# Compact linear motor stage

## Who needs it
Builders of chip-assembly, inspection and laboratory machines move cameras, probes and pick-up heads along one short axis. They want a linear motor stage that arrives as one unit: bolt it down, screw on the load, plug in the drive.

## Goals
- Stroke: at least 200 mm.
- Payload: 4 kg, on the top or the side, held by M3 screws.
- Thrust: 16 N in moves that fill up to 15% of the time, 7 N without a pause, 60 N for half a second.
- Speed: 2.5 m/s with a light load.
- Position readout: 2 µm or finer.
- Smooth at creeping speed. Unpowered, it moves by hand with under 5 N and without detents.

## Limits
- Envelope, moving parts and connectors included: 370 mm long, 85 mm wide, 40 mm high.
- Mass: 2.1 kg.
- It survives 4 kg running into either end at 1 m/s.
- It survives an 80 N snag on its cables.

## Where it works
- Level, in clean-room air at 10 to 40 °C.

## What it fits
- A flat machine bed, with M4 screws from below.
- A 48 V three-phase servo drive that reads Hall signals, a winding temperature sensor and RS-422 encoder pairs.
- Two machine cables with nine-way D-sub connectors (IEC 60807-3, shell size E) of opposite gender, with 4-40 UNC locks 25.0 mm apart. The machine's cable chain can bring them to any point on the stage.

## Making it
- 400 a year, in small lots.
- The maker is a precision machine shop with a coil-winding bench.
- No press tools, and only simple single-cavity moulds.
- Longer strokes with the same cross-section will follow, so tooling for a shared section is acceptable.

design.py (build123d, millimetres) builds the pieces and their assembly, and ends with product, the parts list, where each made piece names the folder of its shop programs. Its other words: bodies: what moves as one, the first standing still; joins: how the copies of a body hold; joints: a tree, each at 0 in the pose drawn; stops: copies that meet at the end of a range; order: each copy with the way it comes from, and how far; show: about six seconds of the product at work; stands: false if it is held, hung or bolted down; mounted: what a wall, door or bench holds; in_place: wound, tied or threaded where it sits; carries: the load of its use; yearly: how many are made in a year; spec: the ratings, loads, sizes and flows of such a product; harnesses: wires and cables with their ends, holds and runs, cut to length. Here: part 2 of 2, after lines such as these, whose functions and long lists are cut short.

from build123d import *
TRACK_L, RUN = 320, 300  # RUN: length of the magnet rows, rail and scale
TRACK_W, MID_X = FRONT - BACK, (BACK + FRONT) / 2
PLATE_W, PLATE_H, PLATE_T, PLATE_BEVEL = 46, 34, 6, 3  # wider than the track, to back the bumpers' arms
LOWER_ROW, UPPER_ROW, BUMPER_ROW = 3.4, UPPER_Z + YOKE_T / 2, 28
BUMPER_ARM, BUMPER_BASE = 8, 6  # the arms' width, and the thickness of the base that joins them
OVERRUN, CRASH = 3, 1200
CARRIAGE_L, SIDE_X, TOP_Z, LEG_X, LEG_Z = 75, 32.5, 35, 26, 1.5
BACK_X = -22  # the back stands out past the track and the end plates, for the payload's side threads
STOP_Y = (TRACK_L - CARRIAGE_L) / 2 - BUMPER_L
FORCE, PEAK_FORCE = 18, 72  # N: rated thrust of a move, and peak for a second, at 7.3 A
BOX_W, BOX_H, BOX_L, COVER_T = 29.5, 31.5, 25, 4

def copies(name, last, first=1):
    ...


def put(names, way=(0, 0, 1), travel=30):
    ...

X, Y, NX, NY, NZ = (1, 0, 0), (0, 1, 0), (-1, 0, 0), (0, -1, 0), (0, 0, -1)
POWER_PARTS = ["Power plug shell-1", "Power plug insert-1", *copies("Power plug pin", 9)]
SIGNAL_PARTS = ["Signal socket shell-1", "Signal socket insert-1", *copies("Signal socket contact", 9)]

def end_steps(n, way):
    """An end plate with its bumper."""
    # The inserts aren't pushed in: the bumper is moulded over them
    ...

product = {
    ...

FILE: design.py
    "order": [
        put(["Lower yoke-1"]), put(copies("Dowel", 2)), put(copies("Magnet", 40)), put(["Spacer bar-1"]), put(copies("End spacer", 2)),
        {"group": "upper row", "steps": [put(["Upper yoke-1"]), put(copies("Magnet", 80, 41), NZ)]},
        # The rows pull with 700 N: a screw jig holds the upper yoke by the rail's threads, and lets it down the dowels onto all three spacers
        put(["@upper row"]), put(copies("Stack screw", 11) + copies("Tie screw", 2)),
        put(["Rail-1"]), put(copies("Rail screw", 10)),
        put(["Guide block-1", "Ball return-1"], Y, 175), put(["Guide block-2", "Ball return-2"], Y, 135), put(["Scale-1"]),
        {"group": "forcer", "steps": [
            {"group": "pack", "steps": [*[put([coil]) for row in (1, 0) for coil in copies("Coil", 12)[row::2]], put(["Hall board-1"])]},
            put(["Coil bar-1"]), put(["@pack"], Y, 80), {"put": ["Blade-1"], "in_place": "poured"}]},
        {"group": "slider", "steps": [put(["Carriage-1"]), put(["Read head-1"], NZ), put(copies("Head screw", 2), NZ), put(["Lead sleeve-3"], X)]},
        # The blade goes in at the slot's open side and lies on shims until it is screwed to the carriage
        put(["@forcer"], X, 40), put(["@slider"], travel=40), put(copies("Block screw", 8)), put(copies("Bar screw", 8), X),
        put(copies("Lead sleeve", 2), X), put(["Earth washer-1"], X), put(["Earth tag-1"], X), put(["Earth screw-1"], X),
        # The pegs are a light press fit; they follow the earth screw, so that its driver has room
        put(copies("Tie peg", 2), X), put(["Connector box-1"], X), put(copies("Box screw", 2), X, 40),
        # The leads are drawn out through the window and soldered to the cups there; their loops go back in with the connectors
        put(POWER_PARTS, NY), put(SIGNAL_PARTS, NY), put(copies("Connector post", 4), NY),
        put(["Box cover-1"], Y), put(copies("Cover screw", 2), Y),
        *end_steps(1, NY), *end_steps(2, Y),
    ],
    "show": [{"move": {"travel": -138}, "seconds": 1.5}, {"move": {"travel": 64}, "seconds": 1.5}, {"move": {"travel": -70}, "seconds": 1},
             {"move": {"travel": -35}, "seconds": 0.7}, {"move": {"travel": 0}, "seconds": 0.7}],
    "stands": False, "mounted": ["Lower yoke-1"],
    "carries": [{"on": ["Carriage-1"], "newtons": 50}],
    "spec": {
        "size": [SIDE_X + BOX_W - BACK_X, TRACK_L + 2 * PLATE_T, TOP_Z], "grams": 1890, "volts": 48, "watts": 14, "range_c": [10, 40],
        "work": [{"drive": "travel", "by": "motor", "out": "travel", "travel": 2 * STOP_Y, "newtons": FORCE, "rated": PEAK_FORCE}],
        "loads": [{"on": f"Bumper-{n}", "newtons": CRASH, "way": way, "at": [MID_X, way[1] * (TRACK_L / 2 - BUMPER_BASE), BUMPER_ROW]} for n, way in ((1, NY), (2, Y))]
                 + [{"on": "Connector box-1", "newtons": 100, "way": NY}],  # a pull on the cables
        "mates": [["Lower yoke-1", "M4"], ["Carriage-1", "M3"], ["Power plug shell-1", "D-sub 9 plug"], ["Signal socket shell-1", "D-sub 9 socket"]],
    },
}
